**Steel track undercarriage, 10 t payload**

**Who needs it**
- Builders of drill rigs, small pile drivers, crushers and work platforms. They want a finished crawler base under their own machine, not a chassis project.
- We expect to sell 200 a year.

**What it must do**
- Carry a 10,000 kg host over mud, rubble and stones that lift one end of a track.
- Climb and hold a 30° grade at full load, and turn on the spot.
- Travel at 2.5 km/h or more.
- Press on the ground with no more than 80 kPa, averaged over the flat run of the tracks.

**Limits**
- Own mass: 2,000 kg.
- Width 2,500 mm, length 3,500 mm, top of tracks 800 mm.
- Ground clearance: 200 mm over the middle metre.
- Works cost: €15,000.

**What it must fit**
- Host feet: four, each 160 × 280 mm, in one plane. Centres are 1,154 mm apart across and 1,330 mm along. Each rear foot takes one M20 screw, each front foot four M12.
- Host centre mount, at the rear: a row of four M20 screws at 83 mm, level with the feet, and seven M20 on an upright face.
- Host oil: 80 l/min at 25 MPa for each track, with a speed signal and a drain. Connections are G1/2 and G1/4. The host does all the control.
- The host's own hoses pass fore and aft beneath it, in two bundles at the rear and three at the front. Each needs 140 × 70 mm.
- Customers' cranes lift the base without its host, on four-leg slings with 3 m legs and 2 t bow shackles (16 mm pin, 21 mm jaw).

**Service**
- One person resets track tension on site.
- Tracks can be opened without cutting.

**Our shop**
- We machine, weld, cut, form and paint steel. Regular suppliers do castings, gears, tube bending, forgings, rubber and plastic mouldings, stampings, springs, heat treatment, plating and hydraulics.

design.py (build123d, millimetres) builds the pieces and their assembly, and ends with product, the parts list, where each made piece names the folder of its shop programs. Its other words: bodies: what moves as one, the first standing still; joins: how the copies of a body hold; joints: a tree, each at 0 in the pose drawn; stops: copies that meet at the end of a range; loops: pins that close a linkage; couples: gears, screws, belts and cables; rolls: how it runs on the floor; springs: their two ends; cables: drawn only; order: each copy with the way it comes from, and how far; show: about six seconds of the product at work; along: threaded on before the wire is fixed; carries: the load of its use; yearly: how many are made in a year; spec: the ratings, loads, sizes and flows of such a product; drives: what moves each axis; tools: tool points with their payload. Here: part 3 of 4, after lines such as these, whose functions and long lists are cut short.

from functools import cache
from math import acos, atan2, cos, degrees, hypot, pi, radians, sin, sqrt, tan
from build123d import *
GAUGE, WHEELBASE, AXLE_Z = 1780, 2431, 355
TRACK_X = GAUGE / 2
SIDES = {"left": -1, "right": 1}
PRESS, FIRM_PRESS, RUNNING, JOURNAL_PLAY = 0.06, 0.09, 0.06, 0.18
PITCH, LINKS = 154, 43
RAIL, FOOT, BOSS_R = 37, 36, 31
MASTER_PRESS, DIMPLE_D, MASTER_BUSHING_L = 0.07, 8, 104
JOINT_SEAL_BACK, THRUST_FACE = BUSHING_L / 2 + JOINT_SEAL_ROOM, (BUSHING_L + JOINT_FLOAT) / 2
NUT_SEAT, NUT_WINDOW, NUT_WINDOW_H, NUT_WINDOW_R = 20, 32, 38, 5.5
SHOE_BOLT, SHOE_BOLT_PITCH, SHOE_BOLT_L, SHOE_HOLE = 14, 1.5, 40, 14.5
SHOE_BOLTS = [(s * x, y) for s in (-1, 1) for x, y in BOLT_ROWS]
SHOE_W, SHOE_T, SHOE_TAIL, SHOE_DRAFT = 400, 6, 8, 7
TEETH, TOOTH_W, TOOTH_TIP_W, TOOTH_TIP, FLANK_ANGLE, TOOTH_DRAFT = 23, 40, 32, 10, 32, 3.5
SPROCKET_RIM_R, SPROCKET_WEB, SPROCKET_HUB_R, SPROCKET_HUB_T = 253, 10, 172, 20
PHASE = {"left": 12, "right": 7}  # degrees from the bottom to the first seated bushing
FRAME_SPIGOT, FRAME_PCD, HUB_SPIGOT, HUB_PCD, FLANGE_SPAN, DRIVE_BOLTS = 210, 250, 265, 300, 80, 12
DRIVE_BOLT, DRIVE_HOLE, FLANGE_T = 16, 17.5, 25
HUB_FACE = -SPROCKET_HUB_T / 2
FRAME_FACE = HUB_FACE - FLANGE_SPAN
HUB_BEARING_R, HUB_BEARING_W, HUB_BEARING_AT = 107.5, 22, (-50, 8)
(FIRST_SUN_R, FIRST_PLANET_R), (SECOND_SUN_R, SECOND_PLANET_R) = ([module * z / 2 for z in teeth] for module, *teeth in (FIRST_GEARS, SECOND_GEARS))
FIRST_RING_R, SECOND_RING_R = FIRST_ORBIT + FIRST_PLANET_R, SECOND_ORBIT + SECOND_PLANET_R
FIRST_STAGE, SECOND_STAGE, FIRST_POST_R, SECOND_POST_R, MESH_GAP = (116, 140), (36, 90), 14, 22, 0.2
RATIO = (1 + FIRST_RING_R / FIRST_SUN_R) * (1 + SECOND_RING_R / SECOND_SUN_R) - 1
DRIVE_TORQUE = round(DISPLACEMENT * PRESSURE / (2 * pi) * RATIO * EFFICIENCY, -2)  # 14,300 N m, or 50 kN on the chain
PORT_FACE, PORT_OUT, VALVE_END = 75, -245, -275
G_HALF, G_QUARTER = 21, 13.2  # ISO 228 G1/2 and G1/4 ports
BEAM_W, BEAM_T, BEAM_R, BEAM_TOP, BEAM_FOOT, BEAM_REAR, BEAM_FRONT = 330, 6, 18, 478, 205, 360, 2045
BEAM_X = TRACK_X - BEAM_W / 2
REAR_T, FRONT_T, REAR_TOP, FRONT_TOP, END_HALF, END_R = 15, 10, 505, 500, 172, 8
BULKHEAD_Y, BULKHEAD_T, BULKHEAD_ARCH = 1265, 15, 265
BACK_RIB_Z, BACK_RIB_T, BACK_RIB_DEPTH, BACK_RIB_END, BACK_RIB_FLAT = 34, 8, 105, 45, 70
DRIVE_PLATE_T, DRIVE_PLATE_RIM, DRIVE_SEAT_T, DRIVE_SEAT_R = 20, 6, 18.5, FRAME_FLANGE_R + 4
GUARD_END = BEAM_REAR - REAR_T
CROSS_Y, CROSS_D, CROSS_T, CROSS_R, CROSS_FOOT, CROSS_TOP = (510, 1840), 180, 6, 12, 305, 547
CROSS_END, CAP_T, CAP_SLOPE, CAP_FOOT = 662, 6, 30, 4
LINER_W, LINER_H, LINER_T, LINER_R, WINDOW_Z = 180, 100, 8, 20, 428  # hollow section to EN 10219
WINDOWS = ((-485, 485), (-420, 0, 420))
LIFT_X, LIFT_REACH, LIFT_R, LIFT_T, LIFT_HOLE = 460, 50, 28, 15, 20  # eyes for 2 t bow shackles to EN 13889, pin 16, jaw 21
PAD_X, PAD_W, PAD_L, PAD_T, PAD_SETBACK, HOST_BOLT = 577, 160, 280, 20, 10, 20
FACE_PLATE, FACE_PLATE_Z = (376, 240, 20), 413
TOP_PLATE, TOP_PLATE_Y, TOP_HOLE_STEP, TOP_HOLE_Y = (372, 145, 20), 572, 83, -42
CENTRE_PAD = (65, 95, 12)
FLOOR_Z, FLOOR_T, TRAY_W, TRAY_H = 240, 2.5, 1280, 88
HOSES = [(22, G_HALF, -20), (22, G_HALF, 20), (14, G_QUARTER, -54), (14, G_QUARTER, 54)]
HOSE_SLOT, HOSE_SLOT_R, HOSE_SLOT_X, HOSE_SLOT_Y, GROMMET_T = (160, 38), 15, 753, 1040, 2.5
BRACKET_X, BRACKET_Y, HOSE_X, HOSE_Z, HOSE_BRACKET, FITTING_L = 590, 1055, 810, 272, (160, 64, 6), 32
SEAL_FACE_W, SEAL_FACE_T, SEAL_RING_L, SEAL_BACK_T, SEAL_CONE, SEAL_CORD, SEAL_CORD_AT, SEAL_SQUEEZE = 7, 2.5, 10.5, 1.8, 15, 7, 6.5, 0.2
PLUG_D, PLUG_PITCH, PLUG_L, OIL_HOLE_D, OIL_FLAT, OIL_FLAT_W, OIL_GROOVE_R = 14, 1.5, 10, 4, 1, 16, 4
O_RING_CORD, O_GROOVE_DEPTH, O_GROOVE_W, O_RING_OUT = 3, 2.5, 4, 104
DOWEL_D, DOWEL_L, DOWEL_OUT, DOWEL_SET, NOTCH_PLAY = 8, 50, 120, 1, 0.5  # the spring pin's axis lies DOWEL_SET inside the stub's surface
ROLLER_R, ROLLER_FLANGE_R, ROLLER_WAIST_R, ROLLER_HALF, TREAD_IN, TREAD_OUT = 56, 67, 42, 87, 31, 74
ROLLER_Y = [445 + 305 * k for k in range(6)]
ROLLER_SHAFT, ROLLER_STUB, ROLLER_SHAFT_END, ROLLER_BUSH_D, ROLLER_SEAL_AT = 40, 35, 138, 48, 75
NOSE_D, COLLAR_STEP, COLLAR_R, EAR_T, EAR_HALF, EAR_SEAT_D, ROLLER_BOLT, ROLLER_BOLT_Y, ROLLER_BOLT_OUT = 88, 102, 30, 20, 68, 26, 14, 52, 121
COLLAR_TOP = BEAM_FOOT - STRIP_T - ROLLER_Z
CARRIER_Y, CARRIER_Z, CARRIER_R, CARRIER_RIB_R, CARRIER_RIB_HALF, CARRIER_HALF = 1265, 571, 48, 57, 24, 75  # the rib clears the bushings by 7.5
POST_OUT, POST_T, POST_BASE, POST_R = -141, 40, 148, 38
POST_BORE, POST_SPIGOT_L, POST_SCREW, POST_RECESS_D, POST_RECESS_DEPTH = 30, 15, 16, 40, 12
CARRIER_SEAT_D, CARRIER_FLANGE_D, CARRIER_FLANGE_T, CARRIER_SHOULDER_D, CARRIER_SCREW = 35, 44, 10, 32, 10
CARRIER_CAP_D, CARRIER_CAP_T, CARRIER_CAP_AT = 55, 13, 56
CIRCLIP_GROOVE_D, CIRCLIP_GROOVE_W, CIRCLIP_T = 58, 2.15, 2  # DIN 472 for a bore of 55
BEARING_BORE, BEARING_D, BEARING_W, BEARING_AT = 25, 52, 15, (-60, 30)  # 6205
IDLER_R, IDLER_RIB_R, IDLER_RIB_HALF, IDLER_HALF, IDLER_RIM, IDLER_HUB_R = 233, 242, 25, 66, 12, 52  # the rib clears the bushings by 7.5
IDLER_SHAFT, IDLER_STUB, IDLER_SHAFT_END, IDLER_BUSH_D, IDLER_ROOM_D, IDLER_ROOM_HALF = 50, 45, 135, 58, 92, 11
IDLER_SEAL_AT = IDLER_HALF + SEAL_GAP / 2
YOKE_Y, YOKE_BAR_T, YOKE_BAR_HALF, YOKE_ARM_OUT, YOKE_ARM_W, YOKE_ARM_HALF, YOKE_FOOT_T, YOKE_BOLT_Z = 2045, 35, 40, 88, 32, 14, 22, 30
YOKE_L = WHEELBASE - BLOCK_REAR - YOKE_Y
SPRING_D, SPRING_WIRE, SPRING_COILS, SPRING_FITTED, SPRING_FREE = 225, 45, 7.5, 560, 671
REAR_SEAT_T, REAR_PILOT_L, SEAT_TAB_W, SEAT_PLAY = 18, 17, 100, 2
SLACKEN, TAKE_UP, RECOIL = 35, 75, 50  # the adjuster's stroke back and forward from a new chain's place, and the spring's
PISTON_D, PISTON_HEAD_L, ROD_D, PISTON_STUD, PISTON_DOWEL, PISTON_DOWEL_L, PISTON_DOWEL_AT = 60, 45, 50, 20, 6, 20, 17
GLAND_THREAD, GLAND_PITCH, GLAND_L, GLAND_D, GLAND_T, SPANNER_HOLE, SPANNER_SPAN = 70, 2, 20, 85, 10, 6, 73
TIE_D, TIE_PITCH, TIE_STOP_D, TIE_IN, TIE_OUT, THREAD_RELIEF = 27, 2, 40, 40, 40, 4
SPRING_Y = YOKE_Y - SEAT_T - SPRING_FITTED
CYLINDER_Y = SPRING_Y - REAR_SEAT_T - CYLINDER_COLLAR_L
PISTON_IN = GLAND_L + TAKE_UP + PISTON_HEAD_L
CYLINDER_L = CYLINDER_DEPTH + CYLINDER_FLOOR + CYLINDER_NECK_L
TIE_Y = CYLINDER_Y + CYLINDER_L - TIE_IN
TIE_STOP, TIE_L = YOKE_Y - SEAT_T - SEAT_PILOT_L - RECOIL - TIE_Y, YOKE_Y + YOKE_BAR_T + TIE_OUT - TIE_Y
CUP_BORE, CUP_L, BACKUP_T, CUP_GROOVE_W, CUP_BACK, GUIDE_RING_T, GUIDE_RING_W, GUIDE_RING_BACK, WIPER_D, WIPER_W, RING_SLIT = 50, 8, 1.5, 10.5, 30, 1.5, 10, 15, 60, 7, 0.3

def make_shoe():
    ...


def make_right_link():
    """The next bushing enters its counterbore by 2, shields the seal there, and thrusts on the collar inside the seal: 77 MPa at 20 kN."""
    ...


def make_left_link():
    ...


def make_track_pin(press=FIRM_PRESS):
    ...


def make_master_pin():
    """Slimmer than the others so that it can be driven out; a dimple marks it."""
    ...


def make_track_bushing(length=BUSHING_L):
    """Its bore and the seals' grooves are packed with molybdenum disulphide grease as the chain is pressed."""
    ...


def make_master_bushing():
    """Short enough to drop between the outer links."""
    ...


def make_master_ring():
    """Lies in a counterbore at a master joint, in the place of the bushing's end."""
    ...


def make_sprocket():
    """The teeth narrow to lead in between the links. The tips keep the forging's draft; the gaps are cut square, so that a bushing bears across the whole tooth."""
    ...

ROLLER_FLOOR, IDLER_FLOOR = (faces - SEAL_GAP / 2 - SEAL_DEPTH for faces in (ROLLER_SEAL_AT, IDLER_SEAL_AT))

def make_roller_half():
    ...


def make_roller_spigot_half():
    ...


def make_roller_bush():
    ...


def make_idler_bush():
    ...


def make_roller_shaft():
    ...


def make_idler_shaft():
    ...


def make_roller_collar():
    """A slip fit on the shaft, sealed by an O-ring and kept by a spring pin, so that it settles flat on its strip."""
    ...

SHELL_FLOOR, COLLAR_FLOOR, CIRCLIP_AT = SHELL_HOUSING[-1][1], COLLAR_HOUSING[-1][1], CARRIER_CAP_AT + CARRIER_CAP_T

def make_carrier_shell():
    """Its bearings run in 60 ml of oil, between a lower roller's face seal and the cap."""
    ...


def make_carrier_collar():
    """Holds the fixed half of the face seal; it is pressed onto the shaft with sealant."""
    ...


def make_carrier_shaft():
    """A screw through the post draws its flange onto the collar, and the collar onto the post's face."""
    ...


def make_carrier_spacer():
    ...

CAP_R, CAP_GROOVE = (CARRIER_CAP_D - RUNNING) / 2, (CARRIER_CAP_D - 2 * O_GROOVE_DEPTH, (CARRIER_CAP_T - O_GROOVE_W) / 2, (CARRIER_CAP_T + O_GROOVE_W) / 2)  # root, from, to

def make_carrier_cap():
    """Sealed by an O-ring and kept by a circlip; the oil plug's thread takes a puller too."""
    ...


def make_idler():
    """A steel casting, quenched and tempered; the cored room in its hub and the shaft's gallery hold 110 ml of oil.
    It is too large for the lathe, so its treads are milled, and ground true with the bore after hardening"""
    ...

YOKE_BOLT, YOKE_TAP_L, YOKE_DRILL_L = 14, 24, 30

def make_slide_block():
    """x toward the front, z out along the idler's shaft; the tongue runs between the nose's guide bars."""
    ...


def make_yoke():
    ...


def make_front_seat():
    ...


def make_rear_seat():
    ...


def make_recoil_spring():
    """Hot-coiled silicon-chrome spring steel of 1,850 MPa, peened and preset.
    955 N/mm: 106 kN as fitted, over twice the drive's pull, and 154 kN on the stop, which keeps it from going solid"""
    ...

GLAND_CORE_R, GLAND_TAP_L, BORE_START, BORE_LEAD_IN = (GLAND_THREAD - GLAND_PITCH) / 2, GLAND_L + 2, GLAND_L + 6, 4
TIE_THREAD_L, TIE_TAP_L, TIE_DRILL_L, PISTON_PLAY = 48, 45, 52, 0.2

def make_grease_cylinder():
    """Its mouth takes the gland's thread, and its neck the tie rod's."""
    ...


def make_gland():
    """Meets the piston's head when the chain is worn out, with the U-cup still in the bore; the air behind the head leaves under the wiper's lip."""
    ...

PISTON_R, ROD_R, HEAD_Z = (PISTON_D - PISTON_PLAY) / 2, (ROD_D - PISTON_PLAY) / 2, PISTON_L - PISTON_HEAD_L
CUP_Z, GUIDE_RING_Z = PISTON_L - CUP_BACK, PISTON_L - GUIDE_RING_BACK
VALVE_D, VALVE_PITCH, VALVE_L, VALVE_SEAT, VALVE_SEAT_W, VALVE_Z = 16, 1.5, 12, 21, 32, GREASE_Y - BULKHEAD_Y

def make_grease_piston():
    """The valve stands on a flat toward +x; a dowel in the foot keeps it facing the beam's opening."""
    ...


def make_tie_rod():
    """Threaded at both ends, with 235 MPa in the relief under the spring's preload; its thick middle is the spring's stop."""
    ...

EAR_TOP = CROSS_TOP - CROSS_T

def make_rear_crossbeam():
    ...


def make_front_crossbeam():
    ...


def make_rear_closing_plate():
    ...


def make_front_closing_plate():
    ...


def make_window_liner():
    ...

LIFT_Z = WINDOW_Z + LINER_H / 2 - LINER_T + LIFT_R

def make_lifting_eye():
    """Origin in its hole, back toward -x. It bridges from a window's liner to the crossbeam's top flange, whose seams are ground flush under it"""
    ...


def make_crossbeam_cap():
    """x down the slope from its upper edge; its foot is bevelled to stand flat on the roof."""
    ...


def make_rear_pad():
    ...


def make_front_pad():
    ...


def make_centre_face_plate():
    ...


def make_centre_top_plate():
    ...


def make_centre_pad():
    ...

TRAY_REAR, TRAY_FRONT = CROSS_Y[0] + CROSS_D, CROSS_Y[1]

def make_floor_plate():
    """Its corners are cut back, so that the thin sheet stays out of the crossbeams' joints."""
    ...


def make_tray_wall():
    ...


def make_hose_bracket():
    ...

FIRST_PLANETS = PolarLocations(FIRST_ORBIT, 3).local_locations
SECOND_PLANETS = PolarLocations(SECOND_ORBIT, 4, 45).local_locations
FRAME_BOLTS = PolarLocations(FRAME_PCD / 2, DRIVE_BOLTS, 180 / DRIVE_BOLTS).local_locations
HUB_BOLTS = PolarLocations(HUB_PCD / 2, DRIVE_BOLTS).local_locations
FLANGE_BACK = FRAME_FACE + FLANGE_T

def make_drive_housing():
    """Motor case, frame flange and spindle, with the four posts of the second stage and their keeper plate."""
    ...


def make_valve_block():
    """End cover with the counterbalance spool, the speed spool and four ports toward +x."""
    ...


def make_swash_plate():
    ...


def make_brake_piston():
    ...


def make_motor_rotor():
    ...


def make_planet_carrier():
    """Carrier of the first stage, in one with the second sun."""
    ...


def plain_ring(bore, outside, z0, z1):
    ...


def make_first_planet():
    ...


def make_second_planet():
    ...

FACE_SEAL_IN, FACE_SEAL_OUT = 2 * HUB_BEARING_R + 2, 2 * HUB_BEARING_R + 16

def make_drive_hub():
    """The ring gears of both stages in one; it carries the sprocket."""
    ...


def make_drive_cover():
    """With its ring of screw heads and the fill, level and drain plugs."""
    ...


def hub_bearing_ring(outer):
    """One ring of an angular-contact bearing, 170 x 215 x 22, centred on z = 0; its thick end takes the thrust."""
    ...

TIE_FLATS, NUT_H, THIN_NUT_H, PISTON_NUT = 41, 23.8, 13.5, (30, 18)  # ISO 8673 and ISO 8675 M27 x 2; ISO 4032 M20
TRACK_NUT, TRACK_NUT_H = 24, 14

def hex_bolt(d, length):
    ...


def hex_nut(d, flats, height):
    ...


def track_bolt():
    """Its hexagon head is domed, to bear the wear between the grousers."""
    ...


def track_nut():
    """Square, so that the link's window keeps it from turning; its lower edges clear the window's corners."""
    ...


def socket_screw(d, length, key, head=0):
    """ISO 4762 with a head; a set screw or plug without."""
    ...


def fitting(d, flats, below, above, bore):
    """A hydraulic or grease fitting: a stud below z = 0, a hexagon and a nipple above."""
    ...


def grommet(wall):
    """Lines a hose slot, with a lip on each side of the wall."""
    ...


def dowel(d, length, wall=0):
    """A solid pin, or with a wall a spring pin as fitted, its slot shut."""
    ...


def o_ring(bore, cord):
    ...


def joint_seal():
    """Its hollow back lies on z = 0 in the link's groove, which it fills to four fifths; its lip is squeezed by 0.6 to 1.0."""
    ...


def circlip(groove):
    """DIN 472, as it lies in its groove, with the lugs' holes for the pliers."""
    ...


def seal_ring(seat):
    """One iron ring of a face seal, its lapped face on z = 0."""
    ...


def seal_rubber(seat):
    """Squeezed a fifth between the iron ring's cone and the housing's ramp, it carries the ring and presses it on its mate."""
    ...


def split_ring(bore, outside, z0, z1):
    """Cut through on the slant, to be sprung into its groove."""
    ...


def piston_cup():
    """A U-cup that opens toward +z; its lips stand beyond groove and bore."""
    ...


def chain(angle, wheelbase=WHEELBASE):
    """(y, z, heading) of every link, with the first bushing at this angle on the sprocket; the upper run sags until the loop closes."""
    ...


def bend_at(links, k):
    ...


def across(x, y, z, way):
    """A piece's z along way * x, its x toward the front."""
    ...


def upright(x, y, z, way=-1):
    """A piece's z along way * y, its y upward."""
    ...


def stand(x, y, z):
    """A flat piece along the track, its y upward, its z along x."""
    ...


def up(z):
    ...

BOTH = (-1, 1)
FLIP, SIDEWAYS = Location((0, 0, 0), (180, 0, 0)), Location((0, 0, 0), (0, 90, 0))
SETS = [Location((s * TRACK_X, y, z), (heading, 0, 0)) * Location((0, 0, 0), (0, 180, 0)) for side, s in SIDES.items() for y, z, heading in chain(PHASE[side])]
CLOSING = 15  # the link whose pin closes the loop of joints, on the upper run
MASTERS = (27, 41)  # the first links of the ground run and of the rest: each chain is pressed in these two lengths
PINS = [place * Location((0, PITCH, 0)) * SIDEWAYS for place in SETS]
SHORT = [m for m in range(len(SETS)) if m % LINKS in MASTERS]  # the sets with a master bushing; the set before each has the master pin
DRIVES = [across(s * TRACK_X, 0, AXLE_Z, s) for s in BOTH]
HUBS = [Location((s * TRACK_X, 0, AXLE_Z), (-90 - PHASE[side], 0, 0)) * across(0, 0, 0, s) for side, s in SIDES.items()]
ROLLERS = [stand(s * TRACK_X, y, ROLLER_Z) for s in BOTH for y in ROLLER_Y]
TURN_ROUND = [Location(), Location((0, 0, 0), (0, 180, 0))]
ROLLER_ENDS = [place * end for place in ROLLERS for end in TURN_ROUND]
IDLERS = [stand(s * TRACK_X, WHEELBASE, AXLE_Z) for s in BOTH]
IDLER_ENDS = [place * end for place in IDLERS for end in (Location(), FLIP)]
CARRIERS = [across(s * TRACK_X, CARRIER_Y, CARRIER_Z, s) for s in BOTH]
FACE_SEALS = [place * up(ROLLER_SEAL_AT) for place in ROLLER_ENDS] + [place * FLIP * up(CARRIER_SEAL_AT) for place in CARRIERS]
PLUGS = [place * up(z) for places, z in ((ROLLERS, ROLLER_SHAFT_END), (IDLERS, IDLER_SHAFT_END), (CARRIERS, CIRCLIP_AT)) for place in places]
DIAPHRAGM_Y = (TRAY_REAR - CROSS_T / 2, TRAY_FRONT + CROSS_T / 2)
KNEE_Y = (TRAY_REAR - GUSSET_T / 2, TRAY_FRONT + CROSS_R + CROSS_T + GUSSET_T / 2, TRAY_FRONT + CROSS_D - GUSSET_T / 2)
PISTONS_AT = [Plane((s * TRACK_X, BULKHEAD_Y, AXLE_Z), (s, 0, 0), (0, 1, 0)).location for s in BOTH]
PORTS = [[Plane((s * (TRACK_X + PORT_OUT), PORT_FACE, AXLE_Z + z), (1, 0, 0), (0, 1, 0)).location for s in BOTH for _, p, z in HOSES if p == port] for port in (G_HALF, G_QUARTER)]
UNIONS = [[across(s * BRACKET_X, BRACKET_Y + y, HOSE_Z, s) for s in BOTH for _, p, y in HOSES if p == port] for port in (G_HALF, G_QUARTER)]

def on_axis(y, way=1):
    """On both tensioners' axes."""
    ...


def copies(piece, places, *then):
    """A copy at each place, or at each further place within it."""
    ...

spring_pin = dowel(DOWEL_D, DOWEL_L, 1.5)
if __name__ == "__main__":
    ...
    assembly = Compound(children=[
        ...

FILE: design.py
        Location((0, CROSS_Y[0], 0)) * make_rear_crossbeam(),  # Rear crossbeam-1
        Location((0, CROSS_Y[1], 0)) * make_front_crossbeam(),  # Front crossbeam-1
        upright(0, CROSS_Y[0] + CROSS_D, 0) * make_rear_closing_plate(),  # Rear closing plate-1
        upright(0, CROSS_Y[1] + CROSS_D, 0) * make_front_closing_plate(),  # Front closing plate-1
        *copies(make_window_liner(), [upright(x, y + CROSS_D, WINDOW_Z) for y, row in zip(CROSS_Y, WINDOWS) for x in row]),  # Window liner
        *copies(make_lifting_eye(), [stand(s * LIFT_X, y + CROSS_D + LIFT_REACH, LIFT_Z) for y in CROSS_Y for s in BOTH]),  # Lifting eye
        *copies(make_crossbeam_cap(), [Location((s * CROSS_END, y + CROSS_D / 2, EAR_TOP), 180 * (s < 0)) for y in CROSS_Y for s in BOTH], Location((0, 0, 0), (0, CAP_SLOPE, 0))),  # Crossbeam cap
        *copies(make_rear_pad(), [Location((s * PAD_X, CROSS_Y[0] + PAD_SETBACK + PAD_L / 2, CROSS_TOP)) for s in BOTH]),  # Rear pad
        *copies(make_front_pad(), [Location((s * PAD_X, CROSS_Y[1] + PAD_SETBACK + PAD_L / 2, CROSS_TOP + PAD_T * (s < 0)), (0, 180 * (s < 0), 0)) for s in BOTH]),  # Front pad
        upright(0, CROSS_Y[0], FACE_PLATE_Z) * make_centre_face_plate(),  # Centre face plate-1
        Location((0, TOP_PLATE_Y, CROSS_TOP)) * make_centre_top_plate(),  # Centre top plate-1
        Location((0, CROSS_Y[1] + PAD_SETBACK + CENTRE_PAD[1] / 2, CROSS_TOP)) * make_centre_pad(),  # Centre pad-1
        Location((0, (TRAY_REAR + TRAY_FRONT) / 2, FLOOR_Z - FLOOR_T)) * make_floor_plate(),  # Floor plate-1
        *copies(make_tray_wall(), [upright(0, TRAY_REAR, FLOOR_Z + TRAY_H / 2, 1), upright(0, TRAY_FRONT, FLOOR_Z + TRAY_H / 2)]),  # Tray wall
        *copies(make_hose_bracket(), [across(s * BRACKET_X, BRACKET_Y, HOSE_Z, -s) for s in BOTH]),  # Hose bracket
        *copies(grommet(REAR_T), [upright(s * HOSE_SLOT_X, BEAM_REAR - REAR_T / 2, AXLE_Z) * Location((0, 0, 0), 90) for s in BOTH]),  # End plate grommet
        *copies(grommet(BEAM_T), [stand(s * (BEAM_X + BEAM_T / 2), HOSE_SLOT_Y, HOSE_Z) for s in BOTH]),  # Beam grommet
        *copies(fitting(G_HALF, 27, FITTING_L, FITTING_L, 12), UNIONS[0]),  # Work union
        *copies(fitting(G_QUARTER, 19, FITTING_L, FITTING_L, 6), UNIONS[1]),  # Pilot union
        *copies(hex_nut(G_HALF, 27, 8), UNIONS[0], FLIP * up(HOSE_BRACKET[2])),  # Work union nut
        *copies(hex_nut(G_QUARTER, 19, 6), UNIONS[1], FLIP * up(HOSE_BRACKET[2])),  # Pilot union nut
        *copies(fitting(G_HALF, 27, 14, FITTING_L, 12), PORTS[0]),  # Work adapter
        *copies(fitting(G_QUARTER, 19, 12, FITTING_L, 6), PORTS[1]),  # Pilot adapter
        *copies(make_drive_housing(), DRIVES),  # Drive housing
        *copies(make_valve_block(), DRIVES),  # Valve block
        *copies(make_swash_plate(), DRIVES),  # Swash plate
        *copies(make_brake_piston(), DRIVES),  # Brake piston
        *copies(make_motor_rotor(), DRIVES),  # Motor rotor
        *copies(make_planet_carrier(), DRIVES),  # Planet carrier
        *copies(make_first_planet(), DRIVES, *FIRST_PLANETS),  # First planet
        *copies(make_second_planet(), DRIVES, *SECOND_PLANETS),  # Second planet
        *copies(hub_bearing_ring(False), DRIVES, up(HUB_BEARING_AT[0] + HUB_BEARING_W / 2), up(HUB_BEARING_AT[1] + HUB_BEARING_W / 2) * FLIP),  # Hub bearing inner ring
        *copies(hub_bearing_ring(True), DRIVES, up(HUB_BEARING_AT[0] + HUB_BEARING_W / 2), up(HUB_BEARING_AT[1] + HUB_BEARING_W / 2) * FLIP),  # Hub bearing outer ring
        *copies(plain_ring(FACE_SEAL_IN, FACE_SEAL_OUT, FLANGE_BACK + MESH_GAP, HUB_BEARING_AT[0]), DRIVES),  # Hub face seal
        *copies(make_drive_hub(), HUBS),  # Drive hub
        *copies(make_drive_cover(), HUBS),  # Drive cover
        *copies(hex_bolt(DRIVE_BOLT, 40), DRIVES, *[place * up(FRAME_FACE - DRIVE_SEAT_T) * FLIP for place in FRAME_BOLTS]),  # Drive bolt
        *copies(make_sprocket(), HUBS),  # Sprocket
        *copies(socket_screw(DRIVE_BOLT, 40, 14, 24), HUBS, *[place * up(SPROCKET_HUB_T / 2) for place in HUB_BOLTS]),  # Sprocket bolt
        *copies(make_roller_half(), ROLLER_ENDS[::2]),  # Roller half
        *copies(make_roller_spigot_half(), ROLLER_ENDS[1::2]),  # Roller spigot half
        *copies(make_roller_bush(), ROLLER_ENDS, up(ROLLER_FLOOR) * FLIP),  # Roller bush
        *copies(make_roller_shaft(), ROLLERS),  # Roller shaft
        *copies(o_ring(ROLLER_STUB - 2 * O_GROOVE_DEPTH, O_RING_CORD), ROLLER_ENDS, up(O_RING_OUT)),  # Roller shaft seal
        *copies(seal_ring(ROLLER_BUSH_D), FACE_SEALS, FLIP),  # Roller seal ring
        *copies(seal_ring(ROLLER_BUSH_D), FACE_SEALS),  # Collar seal ring
        *copies(seal_rubber(ROLLER_BUSH_D), FACE_SEALS, *[up(w * SEAL_CORD_AT) for w in BOTH]),  # Roller seal rubber
        *copies(make_roller_collar(), ROLLER_ENDS),  # Roller collar
        *copies(spring_pin, ROLLER_ENDS, Location((ROLLER_STUB / 2 - DOWEL_SET, DOWEL_L / 2, DOWEL_OUT), (90, 0, 0))),  # Collar pin
        *copies(hex_bolt(ROLLER_BOLT, 35), ROLLER_ENDS, *[Location((w * ROLLER_BOLT_Y, COLLAR_TOP - EAR_T, ROLLER_BOLT_OUT), (90, 0, 0)) for w in BOTH]),  # Roller bolt
        *copies(socket_screw(PLUG_D, PLUG_L, 7), PLUGS),  # Oil plug
        *copies(make_carrier_shaft(), CARRIERS),  # Carrier shaft
        *copies(make_carrier_shell(), CARRIERS),  # Carrier shell
        *copies(plain_ring(BEARING_BORE, 33.6, 0, BEARING_W), CARRIERS, *map(up, BEARING_AT)),  # Carrier bearing inner ring
        *copies(plain_ring(33.7, BEARING_D, 0, BEARING_W), CARRIERS, *map(up, BEARING_AT)),  # Carrier bearing outer ring
        *copies(make_carrier_spacer(), CARRIERS, up(BEARING_AT[0] + BEARING_W)),  # Carrier spacer
        *copies(make_carrier_collar(), CARRIERS),  # Carrier collar
        *copies(plain_ring(CARRIER_SCREW + 0.5, 30, 0, 2.5), CARRIERS, up(BEARING_AT[1] + BEARING_W)),  # Carrier washer
        *copies(hex_bolt(CARRIER_SCREW, 20), CARRIERS, up(BEARING_AT[1] + BEARING_W + 2.5)),  # Carrier screw
        *copies(make_carrier_cap(), CARRIERS, up(CARRIER_CAP_AT)),  # Carrier cap
        *copies(o_ring(CAP_GROOVE[0], O_RING_CORD), CARRIERS, up(CARRIER_CAP_AT + CARRIER_CAP_T / 2)),  # Cap seal
        *copies(circlip(CIRCLIP_GROOVE_D), CARRIERS, up(CIRCLIP_AT)),  # Cap circlip
        *copies(hex_bolt(POST_SCREW, 35), CARRIERS, up(POST_OUT + POST_RECESS_DEPTH) * FLIP),  # Post screw
        *copies(make_idler(), IDLERS),  # Idler
        *copies(make_idler_bush(), IDLER_ENDS, up(IDLER_FLOOR) * FLIP),  # Idler bush
        *copies(make_idler_shaft(), IDLERS),  # Idler shaft
        *copies(o_ring(IDLER_STUB - 2 * O_GROOVE_DEPTH, O_RING_CORD), IDLER_ENDS, up(O_RING_OUT)),  # Idler shaft seal
        *copies(seal_ring(IDLER_BUSH_D), IDLER_ENDS, up(IDLER_SEAL_AT) * FLIP),  # Idler seal ring
        *copies(seal_ring(IDLER_BUSH_D), IDLER_ENDS, up(IDLER_SEAL_AT)),  # Block seal ring
        *copies(seal_rubber(IDLER_BUSH_D), IDLER_ENDS, *[up(IDLER_SEAL_AT + w * SEAL_CORD_AT) for w in BOTH]),  # Idler seal rubber
        *copies(make_slide_block(), IDLER_ENDS),  # Slide block
        *copies(spring_pin, IDLER_ENDS, Location((IDLER_STUB / 2 - DOWEL_SET, DOWEL_L / 2, DOWEL_OUT), (90, 0, 0))),  # Idler dowel
        *copies(make_yoke(), [Location((s * TRACK_X, YOKE_Y, AXLE_Z)) for s in BOTH]),  # Yoke
        *copies(socket_screw(YOKE_BOLT, 40, 12, 21), on_axis(YOKE_Y + YOKE_L - YOKE_FOOT_T, -1), *GridLocations(2 * YOKE_ARM_OUT, 2 * YOKE_BOLT_Z, 2, 2).local_locations),  # Yoke bolt
        *copies(make_front_seat(), on_axis(YOKE_Y)),  # Front seat
        *copies(make_recoil_spring(), on_axis(SPRING_Y)),  # Recoil spring
        *copies(make_rear_seat(), on_axis(SPRING_Y - REAR_SEAT_T)),  # Rear seat
        *copies(make_grease_cylinder(), on_axis(CYLINDER_Y)),  # Grease cylinder
        *copies(make_gland(), on_axis(CYLINDER_Y)),  # Gland
        *copies(plain_ring(2 * ROD_R, WIPER_D, 0, WIPER_W), on_axis(CYLINDER_Y - GLAND_T)),  # Wiper
        *copies(make_tie_rod(), on_axis(TIE_Y)),  # Tie rod
        *copies(hex_nut(TIE_D, TIE_FLATS, NUT_H), on_axis(YOKE_Y + YOKE_BAR_T)),  # Tie nut
        *copies(hex_nut(TIE_D, TIE_FLATS, THIN_NUT_H), on_axis(YOKE_Y + YOKE_BAR_T + NUT_H)),  # Lock nut
        *copies(make_grease_piston(), PISTONS_AT),  # Grease piston
        *copies(piston_cup(), PISTONS_AT, up(CUP_Z + BACKUP_T)),  # Piston seal
        *copies(split_ring(CUP_BORE, PISTON_D, 0, BACKUP_T), PISTONS_AT, up(CUP_Z)),  # Back-up ring
        *copies(split_ring(PISTON_D - 2 * GUIDE_RING_T, PISTON_D - RUNNING, 0.15, GUIDE_RING_W - 0.15), PISTONS_AT, up(GUIDE_RING_Z)),  # Guide ring
        *copies(dowel(PISTON_DOWEL, PISTON_DOWEL_L), PISTONS_AT, Location((PISTON_DOWEL_AT, 0, -PISTON_DOWEL_L / 2))),  # Piston dowel
        *copies(hex_nut(PISTON_STUD, *PISTON_NUT), on_axis(BULKHEAD_Y - BULKHEAD_T, -1)),  # Piston nut
        *copies(fitting(VALVE_D, 22, VALVE_L, 40, 3), PISTONS_AT, Location((VALVE_SEAT, 0, VALVE_Z)) * SIDEWAYS),  # Grease valve
        *copies(make_shoe(), SETS),  # Shoe
        *copies(make_right_link(), SETS),  # Right link
        *copies(make_left_link(), SETS),  # Left link
        *copies(make_track_bushing(), [place for m, place in enumerate(SETS) if m not in SHORT], SIDEWAYS),  # Track bushing
        *copies(make_master_bushing(), [SETS[m] for m in SHORT], SIDEWAYS),  # Master bushing
        *copies(make_master_ring(), [PINS[m - 1] for m in SHORT], FLIP * up(MASTER_BUSHING_L / 2), up(MASTER_BUSHING_L / 2)),  # Master ring
        *copies(make_track_pin(), [place for m, place in enumerate(PINS) if m + 1 not in SHORT]),  # Track pin
        *copies(make_master_pin(), [PINS[m - 1] * TURN_ROUND[m > LINKS] for m in SHORT]),  # Master pin
        *copies(joint_seal(), PINS, up(-JOINT_SEAL_BACK), up(JOINT_SEAL_BACK) * FLIP),  # Joint seal
        *copies(track_bolt(), SETS, *[Location((x, y, -FOOT - SHOE_T)) * FLIP for x, y in SHOE_BOLTS]),  # Shoe bolt
        *copies(track_nut(), SETS, *[Location((x, y, -NUT_SEAT)) for x, y in SHOE_BOLTS]),  # Shoe nut
    ])


# ---------------------------------------------------------------- the product

def nth(piece, k, each=1):
    """The names of the k-th set of copies of a piece, counted from 0."""
    return [f"{piece}-{k * each + j + 1}" for j in range(each)]


def one(piece, k):
    return nth(piece, k)[0]


def put(names, way=None, travel=0):
    step = {"put": [names] if isinstance(names, str) else list(names)}
    return step | {"from": list(way), "travel": travel} if way else step


def moved(names, *path):
    return put(names) | {"path": [list(move) for move in path]}


def group(name, steps, way=None, travel=0):
    return [{"group": name, "steps": steps}, put("@" + name, way, travel)]


def hinge(name, on, at, **more):
    return {"name": name, "type": "hinge", "on": on, "moves": name, "at": list(at), "axis": [-1, 0, 0]} | more


FRONT, REAR, ABOVE, BELOW = (0, 1, 0), (0, -1, 0), (0, 0, 1), (0, 0, -1)
PLUS_X, MINUS_X = (1, 0, 0), (-1, 0, 0)
bodies = {"frame": ["Right side beam-1"]}
joins, joints, couples, loops, stops, springs, cables, drives, order = ([] for _ in range(9))


def weld(piece, *others):
    joins.extend([piece, other, "weld"] for other in others)  # MAG fillet welds


def press(piece, *others):
    joins.extend([piece, other, "press"] for other in others)


def side_frame(i, side, s):
    beam, rear, front, plate, guard = f"{side.title()} side beam-1", one("Rear end plate", i), one("Front end plate", i), one("Drive plate", i), one("Guard strip", i)
    bulkhead, rib, inward = one("Bulkhead", i), one("Drive rib", i), (-s, 0, 0)
    strips, bellies, diaphragms, back_ribs, forks, necks, wings = (nth(piece, i, 2) for piece in ("Roller strip", "Belly plate", "Diaphragm", "Bulkhead rib", "Fork plate", "Neck gusset", "Wing gusset"))
    weld(beam, rear, front, bulkhead, rib, one("Carrier post", i), one("Lifting bow", i), *strips, *bellies, *diaphragms, *back_ribs, *wings)
    for wall in (rear, front, bulkhead, *diaphragms):
        weld(wall, *strips)
    weld(bulkhead, *back_ribs)
    weld(bellies[0], rear, rib)
    weld(bellies[1], front, diaphragms[1])
    weld(rear, rib, plate, guard, *necks, *wings)
    weld(plate, guard, *necks)
    weld(guard, *nth("Cover lug", i, 3))
    weld(front, *forks)
    steps = [put(beam), *group(f"{side} bulkhead", [put(bulkhead), put(back_ribs, REAR, 30)], BELOW, 300), put([rib, *diaphragms], BELOW, 300), put(bellies, BELOW, 80), put(strips, BELOW, 60),
             put(rear, REAR, 60), put(front, FRONT, 60)]
    fork = [put(forks[0])]
    for k, w in zip((2 * i, 2 * i + 1), BOTH):
        cheek, bars, webs = one("Fork cheek", k), nth("Guide bar", k, 2), nth("Guide web", k, 2)[::-w]
        weld(cheek, front, *forks, *bars)
        for bar, web, fork_plate in zip(bars[::-w], webs, forks):
            weld(web, bar, fork_plate)
            weld(bar, front)
        fork += group(f"cheek {k + 1}", [put(cheek), put(bars, (-w, 0, 0), 60), put(webs, (-w, 0, 0), 30)], ABOVE, 60)
    steps += group(f"{side} fork", fork + [put(forks[1], ABOVE, 60)], FRONT, 60) + [put([one("Carrier post", i), one("Lifting bow", i)], ABOVE, 60)]
    return steps + [put(wings, inward, 60), put(guard, REAR, 60), put(nth("Cover lug", i, 3), inward, 60), put(plate, (s, 0, 0), 60), put(necks, (s, 0, 0), 60)]


def cross_frame(k, end, liners, plates):
    beam, closing, eyes = f"{end} crossbeam-1", f"{end} closing plate-1", nth("Lifting eye", k, 2)
    weld(beam, closing, *liners, *plates, *nth(f"{end} pad", 0, 2), *nth("Crossbeam cap", k, 2), "Left side beam-1", "Right side beam-1")
    weld(closing, *liners, *nth("Crossbeam cap", k, 2), "Left side beam-1", "Right side beam-1")
    for cap, side in zip(nth("Crossbeam cap", k, 2), SIDES):
        weld(cap, f"{side.title()} side beam-1")
    for eye, liner in zip(eyes, (liners[0], liners[-1])):
        weld(eye, beam, closing, liner)  # 6 mm fillets on both sides, closed round the ends
    return group(f"{end.lower()} crossbeam", [put(beam), put(closing, FRONT, 60), put(liners, FRONT, 250), put(eyes, FRONT, 60), put(nth(f"{end} pad", 0, 2) + plates[:1], ABOVE, 60),
                                              *[put(plate, REAR, 60) for plate in plates[1:]]], ABOVE, 300) + [put(nth("Crossbeam cap", k, 2), ABOVE, 60)]

def travel_drive(i, side, s):
    x, outward, inward, sprocket = s * TRACK_X, (s, 0, 0), (-s, 0, 0), f"{side} sprocket"
    hub, cover, rotor, carrier = (one(piece, i) for piece in ("Drive hub", "Drive cover", "Motor rotor", "Planet carrier"))
    fixed = [one(piece, i) for piece in ("Drive housing", "Valve block", "Swash plate", "Brake piston")] + nth("Hub bearing inner ring", i, 2)
    turning = [hub, cover, one("Hub face seal", i), *nth("Hub bearing outer ring", i, 2)]
    bodies[sprocket] = turning + [one("Sprocket", i)] + nth("Sprocket bolt", i, DRIVE_BOLTS)
    joints.append(hinge(sprocket, "frame", (x, 0, AXLE_Z)))
    # The torque is that of the low gear, 62 ml, in which 80 l/min give 113 degrees a second (2 km/h).
    # The speed is that of the high gear, 39 ml (3 km/h), in which it gives 9,000 N m.
    drives.append({"joint": sprocket, "by": [fixed[0], rotor], "rated": DRIVE_TORQUE, "peak": DRIVE_TORQUE, "speed": 169, "brake": True})
    second = SECOND_RING_R / SECOND_SUN_R
    gears = [(f"{side} motor", "frame", rotor, cover, -RATIO, Location()), (f"{side} planet carrier", "frame", carrier, cover, -second, Location())]
    gears += [(f"{side} first planet {k + 1}", f"{side} planet carrier", copy, hub, (1 + second) * FIRST_RING_R / FIRST_PLANET_R, FIRST_PLANETS[k] * up(sum(FIRST_STAGE) / 2))
              for k, copy in enumerate(nth("First planet", i, 3))]
    gears += [(f"{side} second planet {k + 1}", "frame", copy, hub, SECOND_RING_R / SECOND_PLANET_R, SECOND_PLANETS[k] * up(sum(SECOND_STAGE) / 2)) for k, copy in enumerate(nth("Second planet", i, 4))]
    for name, on, copy, mate, ratio, place in gears:
        bodies[name] = [copy]
        joints.append(hinge(name, on, (DRIVES[i] * place).position))
        couples.append({"follows": name, "drive": sprocket, "ratio": ratio, "between": [copy, mate], "unit": True})
    return [put(fixed + turning + [gear[2] for gear in gears], outward, 300), moved(nth("Drive bolt", i, DRIVE_BOLTS), (-s * 320, 0, 0), (0, -500, 0)),
            moved(nth("Work adapter", i, 2) + nth("Pilot adapter", i, 2), (0, 25, 0), (-s * 160, 0, 0), (0, -500, 0)),
            put(one("End plate grommet", i), REAR, 40), put(one("Sprocket", i), outward, 220), put(nth("Sprocket bolt", i, DRIVE_BOLTS), outward, 200),
            put(one("Guard cover", i), inward, 40), put(nth("Cover screw", i, 3), inward, 40)]


def face_seal(name, shell, support, shell_ring, support_ring, inner, outer, way):
    """Gives the steps that set one half in the shell, from way, and those that set the other in its support."""
    back = tuple(-v for v in way)
    press(inner, shell, shell_ring)
    press(outer, support, support_ring)
    return group(f"{name} shell seal", [put(shell_ring), put(inner, back, 15)], way, 90), [put(support), *group(f"{name} seal", [put(support_ring), put(outer, way, 15)], back, 30)]


def bearing_ends(name, shells, shaft, k, *kinds):
    """Fits both ends of a roller or idler; gives the copies that turn with its shell, those that stay on its shaft, and the steps."""
    bushes, shell_rings, support_rings, supports, o_rings, pins = (nth(piece, k, 2) for piece in kinds[:-1])
    rubbers = nth(kinds[-1], k, 4)
    steps = [put(bush, way, 70) for bush, way in zip(bushes, (PLUS_X, MINUS_X))] + [put(shaft, PLUS_X, 280)]
    for j, way in enumerate((PLUS_X, MINUS_X)):
        end = f"{name} end {j + 1}"
        press(shells[j], bushes[j])
        press(supports[j], pins[j])
        shell_seal, support = face_seal(end, shells[j], supports[j], shell_rings[j], support_rings[j], *rubbers[2 * j:2 * j + 2], way)
        steps += [*shell_seal, put(o_rings[j], way, 45), *group(end, support, way, 90), put(pins[j], ABOVE, 80)]
    return bushes + shell_rings + rubbers[::2], supports + support_rings + rubbers[1::2] + o_rings + pins, steps


def lower_roller(k, name):
    halves = [one("Roller half", k), one("Roller spigot half", k)]
    turning, _, steps = bearing_ends(name, halves, one("Roller shaft", k), k, "Roller bush", "Roller seal ring", "Collar seal ring", "Roller collar", "Roller shaft seal", "Collar pin", "Roller seal rubber")
    bodies[name] = halves + turning
    joints.append(hinge(name, "frame", ROLLERS[k].position))
    weld(*halves)
    return group(name + " set", [put(halves[0]), put(halves[1], MINUS_X, 30), *steps, put(one("Oil plug", k), PLUS_X, 30)], BELOW, 150) + [put(nth("Roller bolt", k, 4), BELOW, 60)]


def carrier_roller(i, side, s):
    name, outward, inward, k = f"{side} carrier roller", (s, 0, 0), (-s, 0, 0), len(ROLLER_ENDS) + i
    shaft, shell, collar, cap, spacer, o_ring, clip = (one(piece, i) for piece in ("Carrier shaft", "Carrier shell", "Carrier collar", "Carrier cap", "Carrier spacer", "Cap seal", "Cap circlip"))
    inner, outer, plug = nth("Carrier bearing inner ring", i, 2), nth("Carrier bearing outer ring", i, 2), one("Oil plug", len(ROLLERS + IDLERS) + i)
    ring, rubbers = one("Roller seal ring", k), nth("Roller seal rubber", k, 2)
    bodies[name] = [shell, cap, o_ring, clip, plug, ring, rubbers[0], *outer]
    joints.append(hinge(name, "frame", CARRIERS[i].position))
    press(shell, *outer)
    press(shaft, collar)
    shell_seal, support = face_seal(name, shell, collar, ring, one("Collar seal ring", k), *rubbers, inward)
    steps = [put(shell), put([inner[0], outer[0]], inward, 50), *shell_seal, put(spacer, outward, 140), put([inner[1], outer[1]], outward, 60),
             *group(name + " shaft", [*support, put(shaft, outward, 60)], inward, 150), put(one("Carrier washer", i), outward, 50), put(one("Carrier screw", i), outward, 60),
             *group(name + " cap", [put(cap), put(o_ring, inward, 20)], outward, 30), put(clip, outward, 20), put(plug, outward, 30)]
    return group(name + " set", steps, outward, 60) + [put(one("Post screw", i), inward, 60)]


def tensioner(i, side, s):
    x, adjuster, recoil, idler = s * TRACK_X, f"{side} adjuster", f"{side} recoil", f"{side} idler"
    cylinder, piston, rod, seat, yoke, spring, wheel, shaft = (one(piece, i) for piece in ("Grease cylinder", "Grease piston", "Tie rod", "Front seat", "Yoke", "Recoil spring", "Idler", "Idler shaft"))
    turning, sliding, wheel_steps = bearing_ends(idler, [wheel, wheel], shaft, i, "Idler bush", "Idler seal ring", "Block seal ring", "Slide block", "Idler shaft seal", "Idler dowel", "Idler seal rubber")
    plug, gland = one("Oil plug", len(ROLLERS) + i), one("Gland", i)
    bodies[adjuster] = [cylinder, gland, rod] + [one(piece, i) for piece in ("Rear seat", "Wiper", "Tie nut", "Lock nut")]
    bodies[recoil] = [yoke, seat, shaft, plug, *sliding, *nth("Yoke bolt", i, 4)]
    bodies[idler] = [wheel, *turning]
    # Grease, kept in by the valve's ball, pushes the cylinder forward until the chain is taut; a turn of the valve lets it out.
    # A new chain is taut at 0 and ends the travel there. As it wears the cylinder follows by up to TAKE_UP, 3.5 in each pitch, until the gland meets the piston's head.
    joints.append({"name": adjuster, "type": "slide", "on": "frame", "moves": adjuster, "at": [x, CYLINDER_Y + PISTON_IN / 2, AXLE_Z], "axis": list(FRONT), "range": [-SLACKEN, 0], "holds_by": "load"})
    # The spring holds the idler forward up to a pull of 53 kN astern, and yields when a stone is caught in the chain.
    # With both slides at their rear stops the idler still clears the fork plates by 4.
    joints.append({"name": recoil, "type": "slide", "on": adjuster, "moves": recoil, "at": [x, YOKE_Y, AXLE_Z], "axis": list(FRONT), "range": [-RECOIL, 0]})
    joints.append(hinge(idler, recoil, (x, WHEELBASE, AXLE_Z)))
    stops.extend([{"joint": adjuster, "at": -SLACKEN, "between": [cylinder, piston]}, {"joint": adjuster, "at": TAKE_UP, "between": [gland, piston]},
                  {"joint": recoil, "at": -RECOIL, "between": [seat, rod]}, {"joint": recoil, "at": 0, "between": [yoke, one("Tie nut", i)]}])
    springs.append({"copy": spring, "from": [adjuster, [x, SPRING_Y, AXLE_Z]], "to": [recoil, [x, SPRING_Y + SPRING_FITTED, AXLE_Z]]})
    weld(cylinder, one("Rear seat", i))  # the spring holds it on the collar; two tacks leave the bore true
    press(gland, one("Wiper", i))
    press(piston, one("Piston dowel", i))
    press(yoke, seat)
    # A press holds the spring at its fitted length while the nuts go on
    steps = [put(cylinder), put(rod, FRONT, 60), put(one("Rear seat", i), FRONT, 700), put(spring, FRONT, 680),
             *group(f"{side} yoke", [put(yoke), put(seat, REAR, 30)], FRONT, 160), put(one("Tie nut", i), FRONT, 60), put(one("Lock nut", i), FRONT, 40),
             *group(f"{side} piston", [put(piston), put(one("Piston dowel", i), REAR, 70), *[put(one(ring, i), FRONT, 40) for ring in ("Back-up ring", "Piston seal", "Guide ring")]], REAR, 160),
             *group(f"{side} gland", [put(gland), put(one("Wiper", i), REAR, 20)], REAR, 240),
             *group(f"{side} idler set", [put(wheel), *wheel_steps, put(plug, PLUS_X, 30)], FRONT, 200), *[moved(nth("Yoke bolt", i, 4)[j::2], (0, -60, 0), (0, 0, w * 120)) for j, w in enumerate(BOTH)]]
    return group(f"{side} tensioner", steps, FRONT, 1350) + [moved(one("Piston nut", i), (0, -BACK_RIB_DEPTH - 10, 0), (0, 0, -250)), put(one("Grease valve", i), (s, 0, 0), 180),
                                                             put(one("Grease cover", i), (s, 0, 0), 30), put(nth("Grease cover screw", i, 2), (s, 0, 0), 30)]


def link_set(i, k, heading):
    """The copies of one pitch of chain, and the steps that press its links onto its own bushing and over the ends of the next."""
    m, outward = i * LINKS + k, (0, -sin(radians(heading)), cos(radians(heading)))
    bushing = one("Master bushing", SHORT.index(m)) if m in SHORT else one("Track bushing", m - sum(n < m for n in SHORT))
    pin = one("Master pin", SHORT.index(m + 1)) if m + 1 in SHORT else one("Track pin", m - sum(n <= m for n in SHORT))
    rings = nth("Master ring", SHORT.index(m + 1), 2) if m + 1 in SHORT else []
    pair, seals, steps = [one("Right link", m), one("Left link", m)], nth("Joint seal", m, 2)[::-1], [put(bushing, outward, 200)]
    for j, (way, back) in enumerate(((MINUS_X, PLUS_X), (PLUS_X, MINUS_X))):
        press(pair[j], bushing, pin, seals[j])
        inside = [put(piece, back, 30) for piece in seals[j:j + 1] + rings[::-1][j:j + 1]]
        steps += group(f"{pair[j]} with its seal", [put(pair[j]), *inside, put(nth("Shoe nut", 2 * m + 1 - j, 2), way, 60)], way, 160)
    shoe = [put(one("Shoe", m), outward, 200), put(nth("Shoe bolt", m, 4), outward, 200)]
    return [one("Shoe", m), bushing, pin, *pair, *seals, *rings, *nth("Shoe bolt", m, 4), *nth("Shoe nut", m, 4)], pin, steps, shoe


def track(i, side, s):
    """The first link lies in the sprocket's teeth; the others hang on from it both ways and close on the upper run."""
    x, links = s * TRACK_X, chain(PHASE[side])
    body = lambda k: f"{side} link {k % LINKS + 1}"
    members, pins, pressing, shoes = zip(*[link_set(i, k, heading) for k, (_, _, heading) in enumerate(links)])
    for k, (y, z, _) in enumerate(links):
        bodies[body(k)] = members[k]
        bend, limp = bend_at(links, k), {"name": f"{side} pin {k + 1}", "type": "hinge", "at": [x, y, z], "limp": True}
        if k == CLOSING + 1:
            loops.append({"between": [body(k - 1), body(k)], "at": [x, y, z], "axis": list(PLUS_X)})
        else:
            on, moves, axis = (k - 1, k, PLUS_X) if 0 < k <= CLOSING else (k, k - 1, MINUS_X)
            joints.append(limp | {"on": body(on), "moves": body(moves), "axis": list(axis), "range": [-35 - bend, 8 - bend]})
    joints.insert(0, {"name": f"{side} seated bushing", "type": "hinge", "on": f"{side} sprocket", "moves": body(0), "at": [x, *links[0][:2]], "axis": list(PLUS_X), "range": [0, 30], "limp": True})
    ground, rest = ([step for k in range(last - 1, first - 1, -1) for step in pressing[k]] for first, last in (MASTERS, (MASTERS[1] - LINKS, MASTERS[0])))
    return rest + group(f"{side} ground run", [put(ground[0]["put"]), *ground[1:]], BELOW, 200) + [put(pins, (s, 0, 0), 500)] + [step for pair in shoes[3:] + shoes[:3] for step in pair]


def hoses(i, s):
    """From the valve block along the beam's inner wall, through the diaphragm, and out through that wall to the unions in the tray."""
    for d, _, place in HOSES:
        z, lane, turn = AXLE_Z + place, BRACKET_Y + place, 110 + 0.85 * place
        way = [((TRACK_X + PORT_OUT, PORT_FACE + FITTING_L, z), FRONT), ((HOSE_SLOT_X, GUARD_END - 15, z), FRONT), ((HOSE_SLOT_X, BEAM_REAR + 100, z), FRONT),
               ((HOSE_X, DIAPHRAGM_Y[0], AXLE_Z - 10 + 0.9 * place), (0.15, 1, -0.25)),
               *[((BEAM_X - 39 + turn * cos(a), lane - turn + turn * sin(a), HOSE_Z), (-sin(a), cos(a), 0)) for a in (0, pi / 4, pi / 2)], ((BRACKET_X + FITTING_L, lane, HOSE_Z), MINUS_X)]
        cables.append({"d": d, "finish": "black rubber", "through": [["frame", [s * p[0], p[1], p[2]], [s * v[0], v[1], v[2]]] for p, v in way]})
    return [put(nth("Work union", i, 2) + nth("Pilot union", i, 2), (s, 0, 0), 50), put(nth("Work union nut", i, 2) + nth("Pilot union nut", i, 2), (-s, 0, 0), 50),
            put(one("Beam grommet", i), (-s, 0, 0), 20)]


order += group("left side frame", side_frame(0, "left", -1)) + [put("Floor plate-1", PLUS_X, 60)] + group("right side frame", side_frame(1, "right", 1), PLUS_X, 60)
order += [put(nth("Tray wall", 0, 2) + nth("Hose bracket", 0, 2), ABOVE, 350)]
order += cross_frame(0, "Rear", nth("Window liner", 0, 2), ["Centre top plate-1", "Centre face plate-1"]) + cross_frame(1, "Front", [one("Window liner", k) for k in (2, 3, 4)], ["Centre pad-1"])
weld("Floor plate-1", "Left side beam-1", "Right side beam-1", *nth("Hose bracket", 0, 2), *nth("Tray wall", 0, 2))
for i, (side, s) in enumerate(SIDES.items()):
    order += [moved(nth("Knee", i, len(KNEE_Y)), (-s * 20, 0, 0), (0, 0, -120))]
    for knee, end in zip(nth("Knee", i, len(KNEE_Y)), ("Rear", "Front", "Front")):
        weld(knee, f"{end} crossbeam-1", f"{side.title()} side beam-1")
weld("Tray wall-1", "Rear closing plate-1")
weld("Tray wall-2", "Front crossbeam-1")
for i, (side, s) in enumerate(SIDES.items()):
    order += tensioner(i, side, s)
    for k in range(len(ROLLER_Y)):
        order += lower_roller(i * len(ROLLER_Y) + k, f"{side} roller {k + 1}")
    order += carrier_roller(i, side, s) + travel_drive(i, side, s)
    order += hoses(i, s)
for i, (side, s) in enumerate(SIDES.items()):
    order += track(i, side, s)
joints = joints[2:] + joints[:2]


def running(turn, slack=0):
    """All joints with both sprockets turned so far, and the idlers let back by slack."""
    travel = turn / 720 * TEETH * PITCH
    move = {"roll": travel}
    for side in SIDES:
        drawn, now = chain(PHASE[side]), chain(PHASE[side] + turn, WHEELBASE - slack)
        move |= {f"{side} sprocket": turn, f"{side} seated bushing": 0, f"{side} adjuster": -slack, f"{side} idler": degrees(travel / (IDLER_R + RAIL)), f"{side} carrier roller": degrees(travel / CARRIER_R)}
        move |= {f"{side} roller {k + 1}": degrees(travel / ROLLER_R) for k in range(len(ROLLER_Y))}
        move |= {f"{side} pin {k + 1}": round(bend_at(now, k) - bend_at(drawn, k), 5) for k in range(LINKS) if k != CLOSING + 1}
    return {"move": move, "seconds": 0.1, "steady": True}


SHOW_STEP, SHOW_STEPS = 4.5, 27
show = [running(0, slack) for slack in (1, 2.5, 4, 2.5, 1, 0)] + [running(SHOW_STEP * (SHOW_STEPS - abs(k))) for k in range(1 - SHOW_STEPS, SHOW_STEPS + 1)]

S355, ALLOY, C45, IRON = "structural steel S355", "alloy steel 42CrMo4", "steel C45", "ductile iron"
BLUE, GREY, BLACK = "#4b586f paint", "#8e9094 paint", "#3a3b41 paint"
MADE = [
    (S355, BLUE, ["Left side beam", "Right side beam", "Roller strip", "Rear end plate", "Front end plate", "Belly plate", "Drive rib", "Diaphragm", "Bulkhead", "Bulkhead rib",
                  "Fork plate", "Fork cheek", "Guide bar", "Guide web", "Neck gusset", "Wing gusset", "Knee", "Drive plate", "Guard strip", "Cover lug",
                  "Grease cover", "Carrier post", "Lifting bow", "Rear crossbeam", "Front crossbeam", "Rear closing plate", "Front closing plate", "Window liner", "Crossbeam cap", "Rear pad",
                  "Front pad", "Centre top plate", "Centre pad", "Floor plate", "Tray wall", "Hose bracket", "Lifting eye"]),
    (S355, GREY, ["Guard cover"]),
    (S355, "steel", ["Centre face plate"]),
    (S355, BLACK, ["Grease cylinder", "Rear seat", "Front seat", "Slide block", "Carrier collar"]),
    (ALLOY, BLACK, ["Shoe", "Right link", "Left link", "Sprocket", "Idler", "Roller half", "Roller spigot half", "Carrier shell"]),
    (ALLOY, "blackened steel", ["Track pin", "Master pin", "Master ring", "Roller shaft", "Idler shaft", "Tie rod"]),
    ("case-hardening steel 16MnCr5", "blackened steel", ["Track bushing", "Master bushing"]),
    (C45, "blackened steel", ["Carrier shaft", "Carrier spacer", "Carrier cap", "Gland"]),
    (C45, "chrome", ["Grease piston"]),
    (IRON, BLACK, ["Roller collar", "Yoke"]),
    ("phosphor bronze", "bronze", ["Roller bush", "Idler bush"]),
    ("spring steel", BLACK, ["Recoil spring"]),
]


def thread(male, d, pitch, start, end):
    return {"male": male, "d": d, "pitch": pitch, "from": list(start), "to": list(end)}


def bolt_ring(places, face, depth):
    return [thread(False, DRIVE_BOLT, 2, (p * up(face)).position, (p * up(face + depth)).position) for p in places]


def bought(name, grams=0, material="steel", finish="zinc steel", **more):
    return {"bought": name, "finish": finish} | ({"material": material, "grams": grams} if grams else {}) | more


def drive_part(grams, finish="steel", **more):
    return bought("two-speed travel drive: piston motor 62/39 ml, 25 MPa, with brake and planetary reducer 68:1", grams, finish=finish, **more)


PIPE_PITCH = {G_HALF: 1.814, G_QUARTER: 1.337}
ROLLER_SEAL, IDLER_SEAL, SPRING_PIN = "floating face seal 60 x 74 x 21", "floating face seal 70 x 84 x 21", "slotted spring pin ISO 8752 8 x 50"
pieces = {name: {"folder": name.lower().replace(" ", "_"), "material": material, "finish": finish} for material, finish, names in MADE for name in names}
pieces |= {
    "Drive housing": drive_part(28000, BLACK, threads=bolt_ring(FRAME_BOLTS, FRAME_FACE, FLANGE_T)),
    "Valve block": drive_part(10000, BLACK, threads=[thread(False, port, PIPE_PITCH[port], (PORT_FACE, y, PORT_OUT), (PORT_FACE - 16, y, PORT_OUT)) for _, port, y in HOSES]),
    "Drive hub": drive_part(25500, BLACK, threads=bolt_ring(HUB_BOLTS, HUB_FACE, -FLANGE_T)),
    "Drive cover": drive_part(5000, BLACK),
    "Swash plate": drive_part(2000), "Brake piston": drive_part(1600), "Motor rotor": drive_part(6000), "Planet carrier": drive_part(3600),
    "First planet": drive_part(900), "Second planet": drive_part(1550),
    "Hub bearing inner ring": drive_part(950), "Hub bearing outer ring": drive_part(1050), "Hub face seal": drive_part(400, "black rubber"),
    # A face seal is two lapped iron rings and two rubber rings.
    "Roller seal ring": bought(ROLLER_SEAL, 62, finish="blackened steel"), "Collar seal ring": bought(ROLLER_SEAL, 62, finish="blackened steel"),
    "Idler seal ring": bought(IDLER_SEAL, 72, finish="blackened steel"), "Block seal ring": bought(IDLER_SEAL, 72, finish="blackened steel"),
    "Roller seal rubber": bought("toric ring for a " + ROLLER_SEAL, 10, "rubber NBR", "black rubber"), "Idler seal rubber": bought("toric ring for a " + IDLER_SEAL, 12, "rubber NBR", "black rubber"),
    "Roller shaft seal": {"bought": "ORING 30x3"}, "Idler shaft seal": {"bought": "ORING 40x3"},
    "Joint seal": bought("polyurethane track seal 32 x 42 x 5.8", 3, "TPU", "black rubber"),
    "Cap seal": {"bought": "ORING 50x3"}, "Cap circlip": bought("circlip DIN 472 55 x 2", 8, "spring steel", "blackened steel", flexible=True),
    "Wiper": bought("rod wiper 50 x 60 x 7", 10, "rubber NBR", "black rubber"),
    "Back-up ring": bought("split back-up ring 50 x 60 x 1.5", 2, "acetal (POM)", "white plastic", flexible=True),
    "Guide ring": bought("split piston guide ring 57 x 60 x 9.7", 4, "acetal (POM)", "black plastic", flexible=True),
    "Piston seal": bought("polyurethane piston U-cup 60 x 50 x 8, 94 Shore A, 70 MPa with its back-up ring", 7, "TPU", "blue plastic"),
    "Carrier bearing inner ring": {"bought": "BEARING 6205"}, "Carrier bearing outer ring": {"bought": "BEARING 6205"},
    "End plate grommet": bought("oblong grommet 160 x 38 for a 15 mm wall", 25, "rubber NBR", "black rubber"),
    "Beam grommet": bought("oblong grommet 160 x 38 for a 6 mm wall", 15, "rubber NBR", "black rubber"),
    "Carrier washer": bought("large washer DIN 9021 M10", 12),
    # It has a seal under its hexagon, and a slot along its thread by which the grease leaves at one turn, while the thread still holds.
    "Grease valve": bought("track adjuster grease valve M16x1.5", 90, threads=[thread(True, VALVE_D, VALVE_PITCH, (0, 0, 0), (0, 0, -VALVE_L))]),
    # Shoe bolts are of class 12.9 and hold by their preload. All other screws and nuts are of class 10.9 or 10, and set in thread locker.
    "Shoe bolt": bought("track shoe bolt M14x1.5x40 with domed head", 78, finish=BLACK, threads=[thread(True, SHOE_BOLT, SHOE_BOLT_PITCH, (0, 0, -SHOE_T), (0, 0, -SHOE_BOLT_L))]),
    "Shoe nut": bought("square track nut M14x1.5", 45, finish=BLACK, threads=[thread(False, SHOE_BOLT, SHOE_BOLT_PITCH, (0, 0, 0), (0, 0, TRACK_NUT_H))]),
    "Roller bolt": bought("ISO4017 M14x35"), "Drive bolt": bought("ISO4017 M16x40"), "Sprocket bolt": bought("ISO4762 M16x40", finish="blackened steel"), "Yoke bolt": bought("ISO4762 M14x40"),
    "Cover screw": bought("ISO4017 M10x16", finish="blackened steel"), "Grease cover screw": bought("ISO4017 M6x10"), "Carrier screw": bought("ISO4017 M10x20"),
    "Post screw": bought("ISO4017 M16x35"), "Piston dowel": bought("ISO2338 6x20"),
    "Idler dowel": bought(SPRING_PIN, 12, finish="blackened steel"), "Collar pin": bought(SPRING_PIN, 12, finish="blackened steel"),
    "Oil plug": bought("taper pipe plug DIN 906 M14x1.5", 9, threads=[thread(True, PLUG_D, PLUG_PITCH, (0, 0, 0), (0, 0, -PLUG_L))]),  # set in thread sealant
    "Tie nut": bought("hexagon nut ISO 8673 M27x2", 165, threads=[thread(False, TIE_D, TIE_PITCH, (0, 0, 0), (0, 0, NUT_H))]),
    "Lock nut": bought("thin hexagon nut ISO 8675 M27x2", 90, threads=[thread(False, TIE_D, TIE_PITCH, (0, 0, 0), (0, 0, THIN_NUT_H))]),
    "Piston nut": bought("ISO4032 M20"),
}
pieces["Tie rod"]["threads"] = [thread(True, TIE_D, TIE_PITCH, (0, 0, z), (0, 0, end)) for z, end in ((0, TIE_IN - THREAD_RELIEF), (TIE_L - TIE_THREAD_L, TIE_L))]
pieces["Grease cylinder"]["threads"] = [thread(False, TIE_D, TIE_PITCH, (0, 0, CYLINDER_L), (0, 0, CYLINDER_L - TIE_TAP_L)), thread(False, GLAND_THREAD, GLAND_PITCH, (0, 0, 0), (0, 0, GLAND_TAP_L))]
pieces["Gland"]["threads"] = [thread(True, GLAND_THREAD, GLAND_PITCH, (0, 0, THREAD_RELIEF), (0, 0, GLAND_L))]
for kind, size, port, stud, nut, grams in (("Work", "G1/2", G_HALF, 14, 8, 100), ("Pilot", "G1/4", G_QUARTER, 12, 6, 50)):
    male = lambda length: [thread(True, port, PIPE_PITCH[port], (0, 0, 0), (0, 0, -length))]
    pieces[f"{kind} adapter"] = bought(f"straight hydraulic adapter {size}", grams, threads=male(stud))  # ISO 1179-2, with its captive seal
    pieces[f"{kind} union"] = bought(f"hydraulic bulkhead union {size}", 1.3 * grams, threads=male(FITTING_L))
    pieces[f"{kind} union nut"] = bought(f"bulkhead lock nut {size}", 0.2 * grams, threads=[thread(False, port, PIPE_PITCH[port], (0, 0, 0), (0, 0, nut))])

PADS = nth("Rear pad", 0, 2) + nth("Front pad", 0, 2)
PAYLOAD = 10000
SLING_PULL = 20000  # N, a shackle's rating: the base, 2.3 t without its host, is lifted by all four eyes on a sling with legs of 3 m
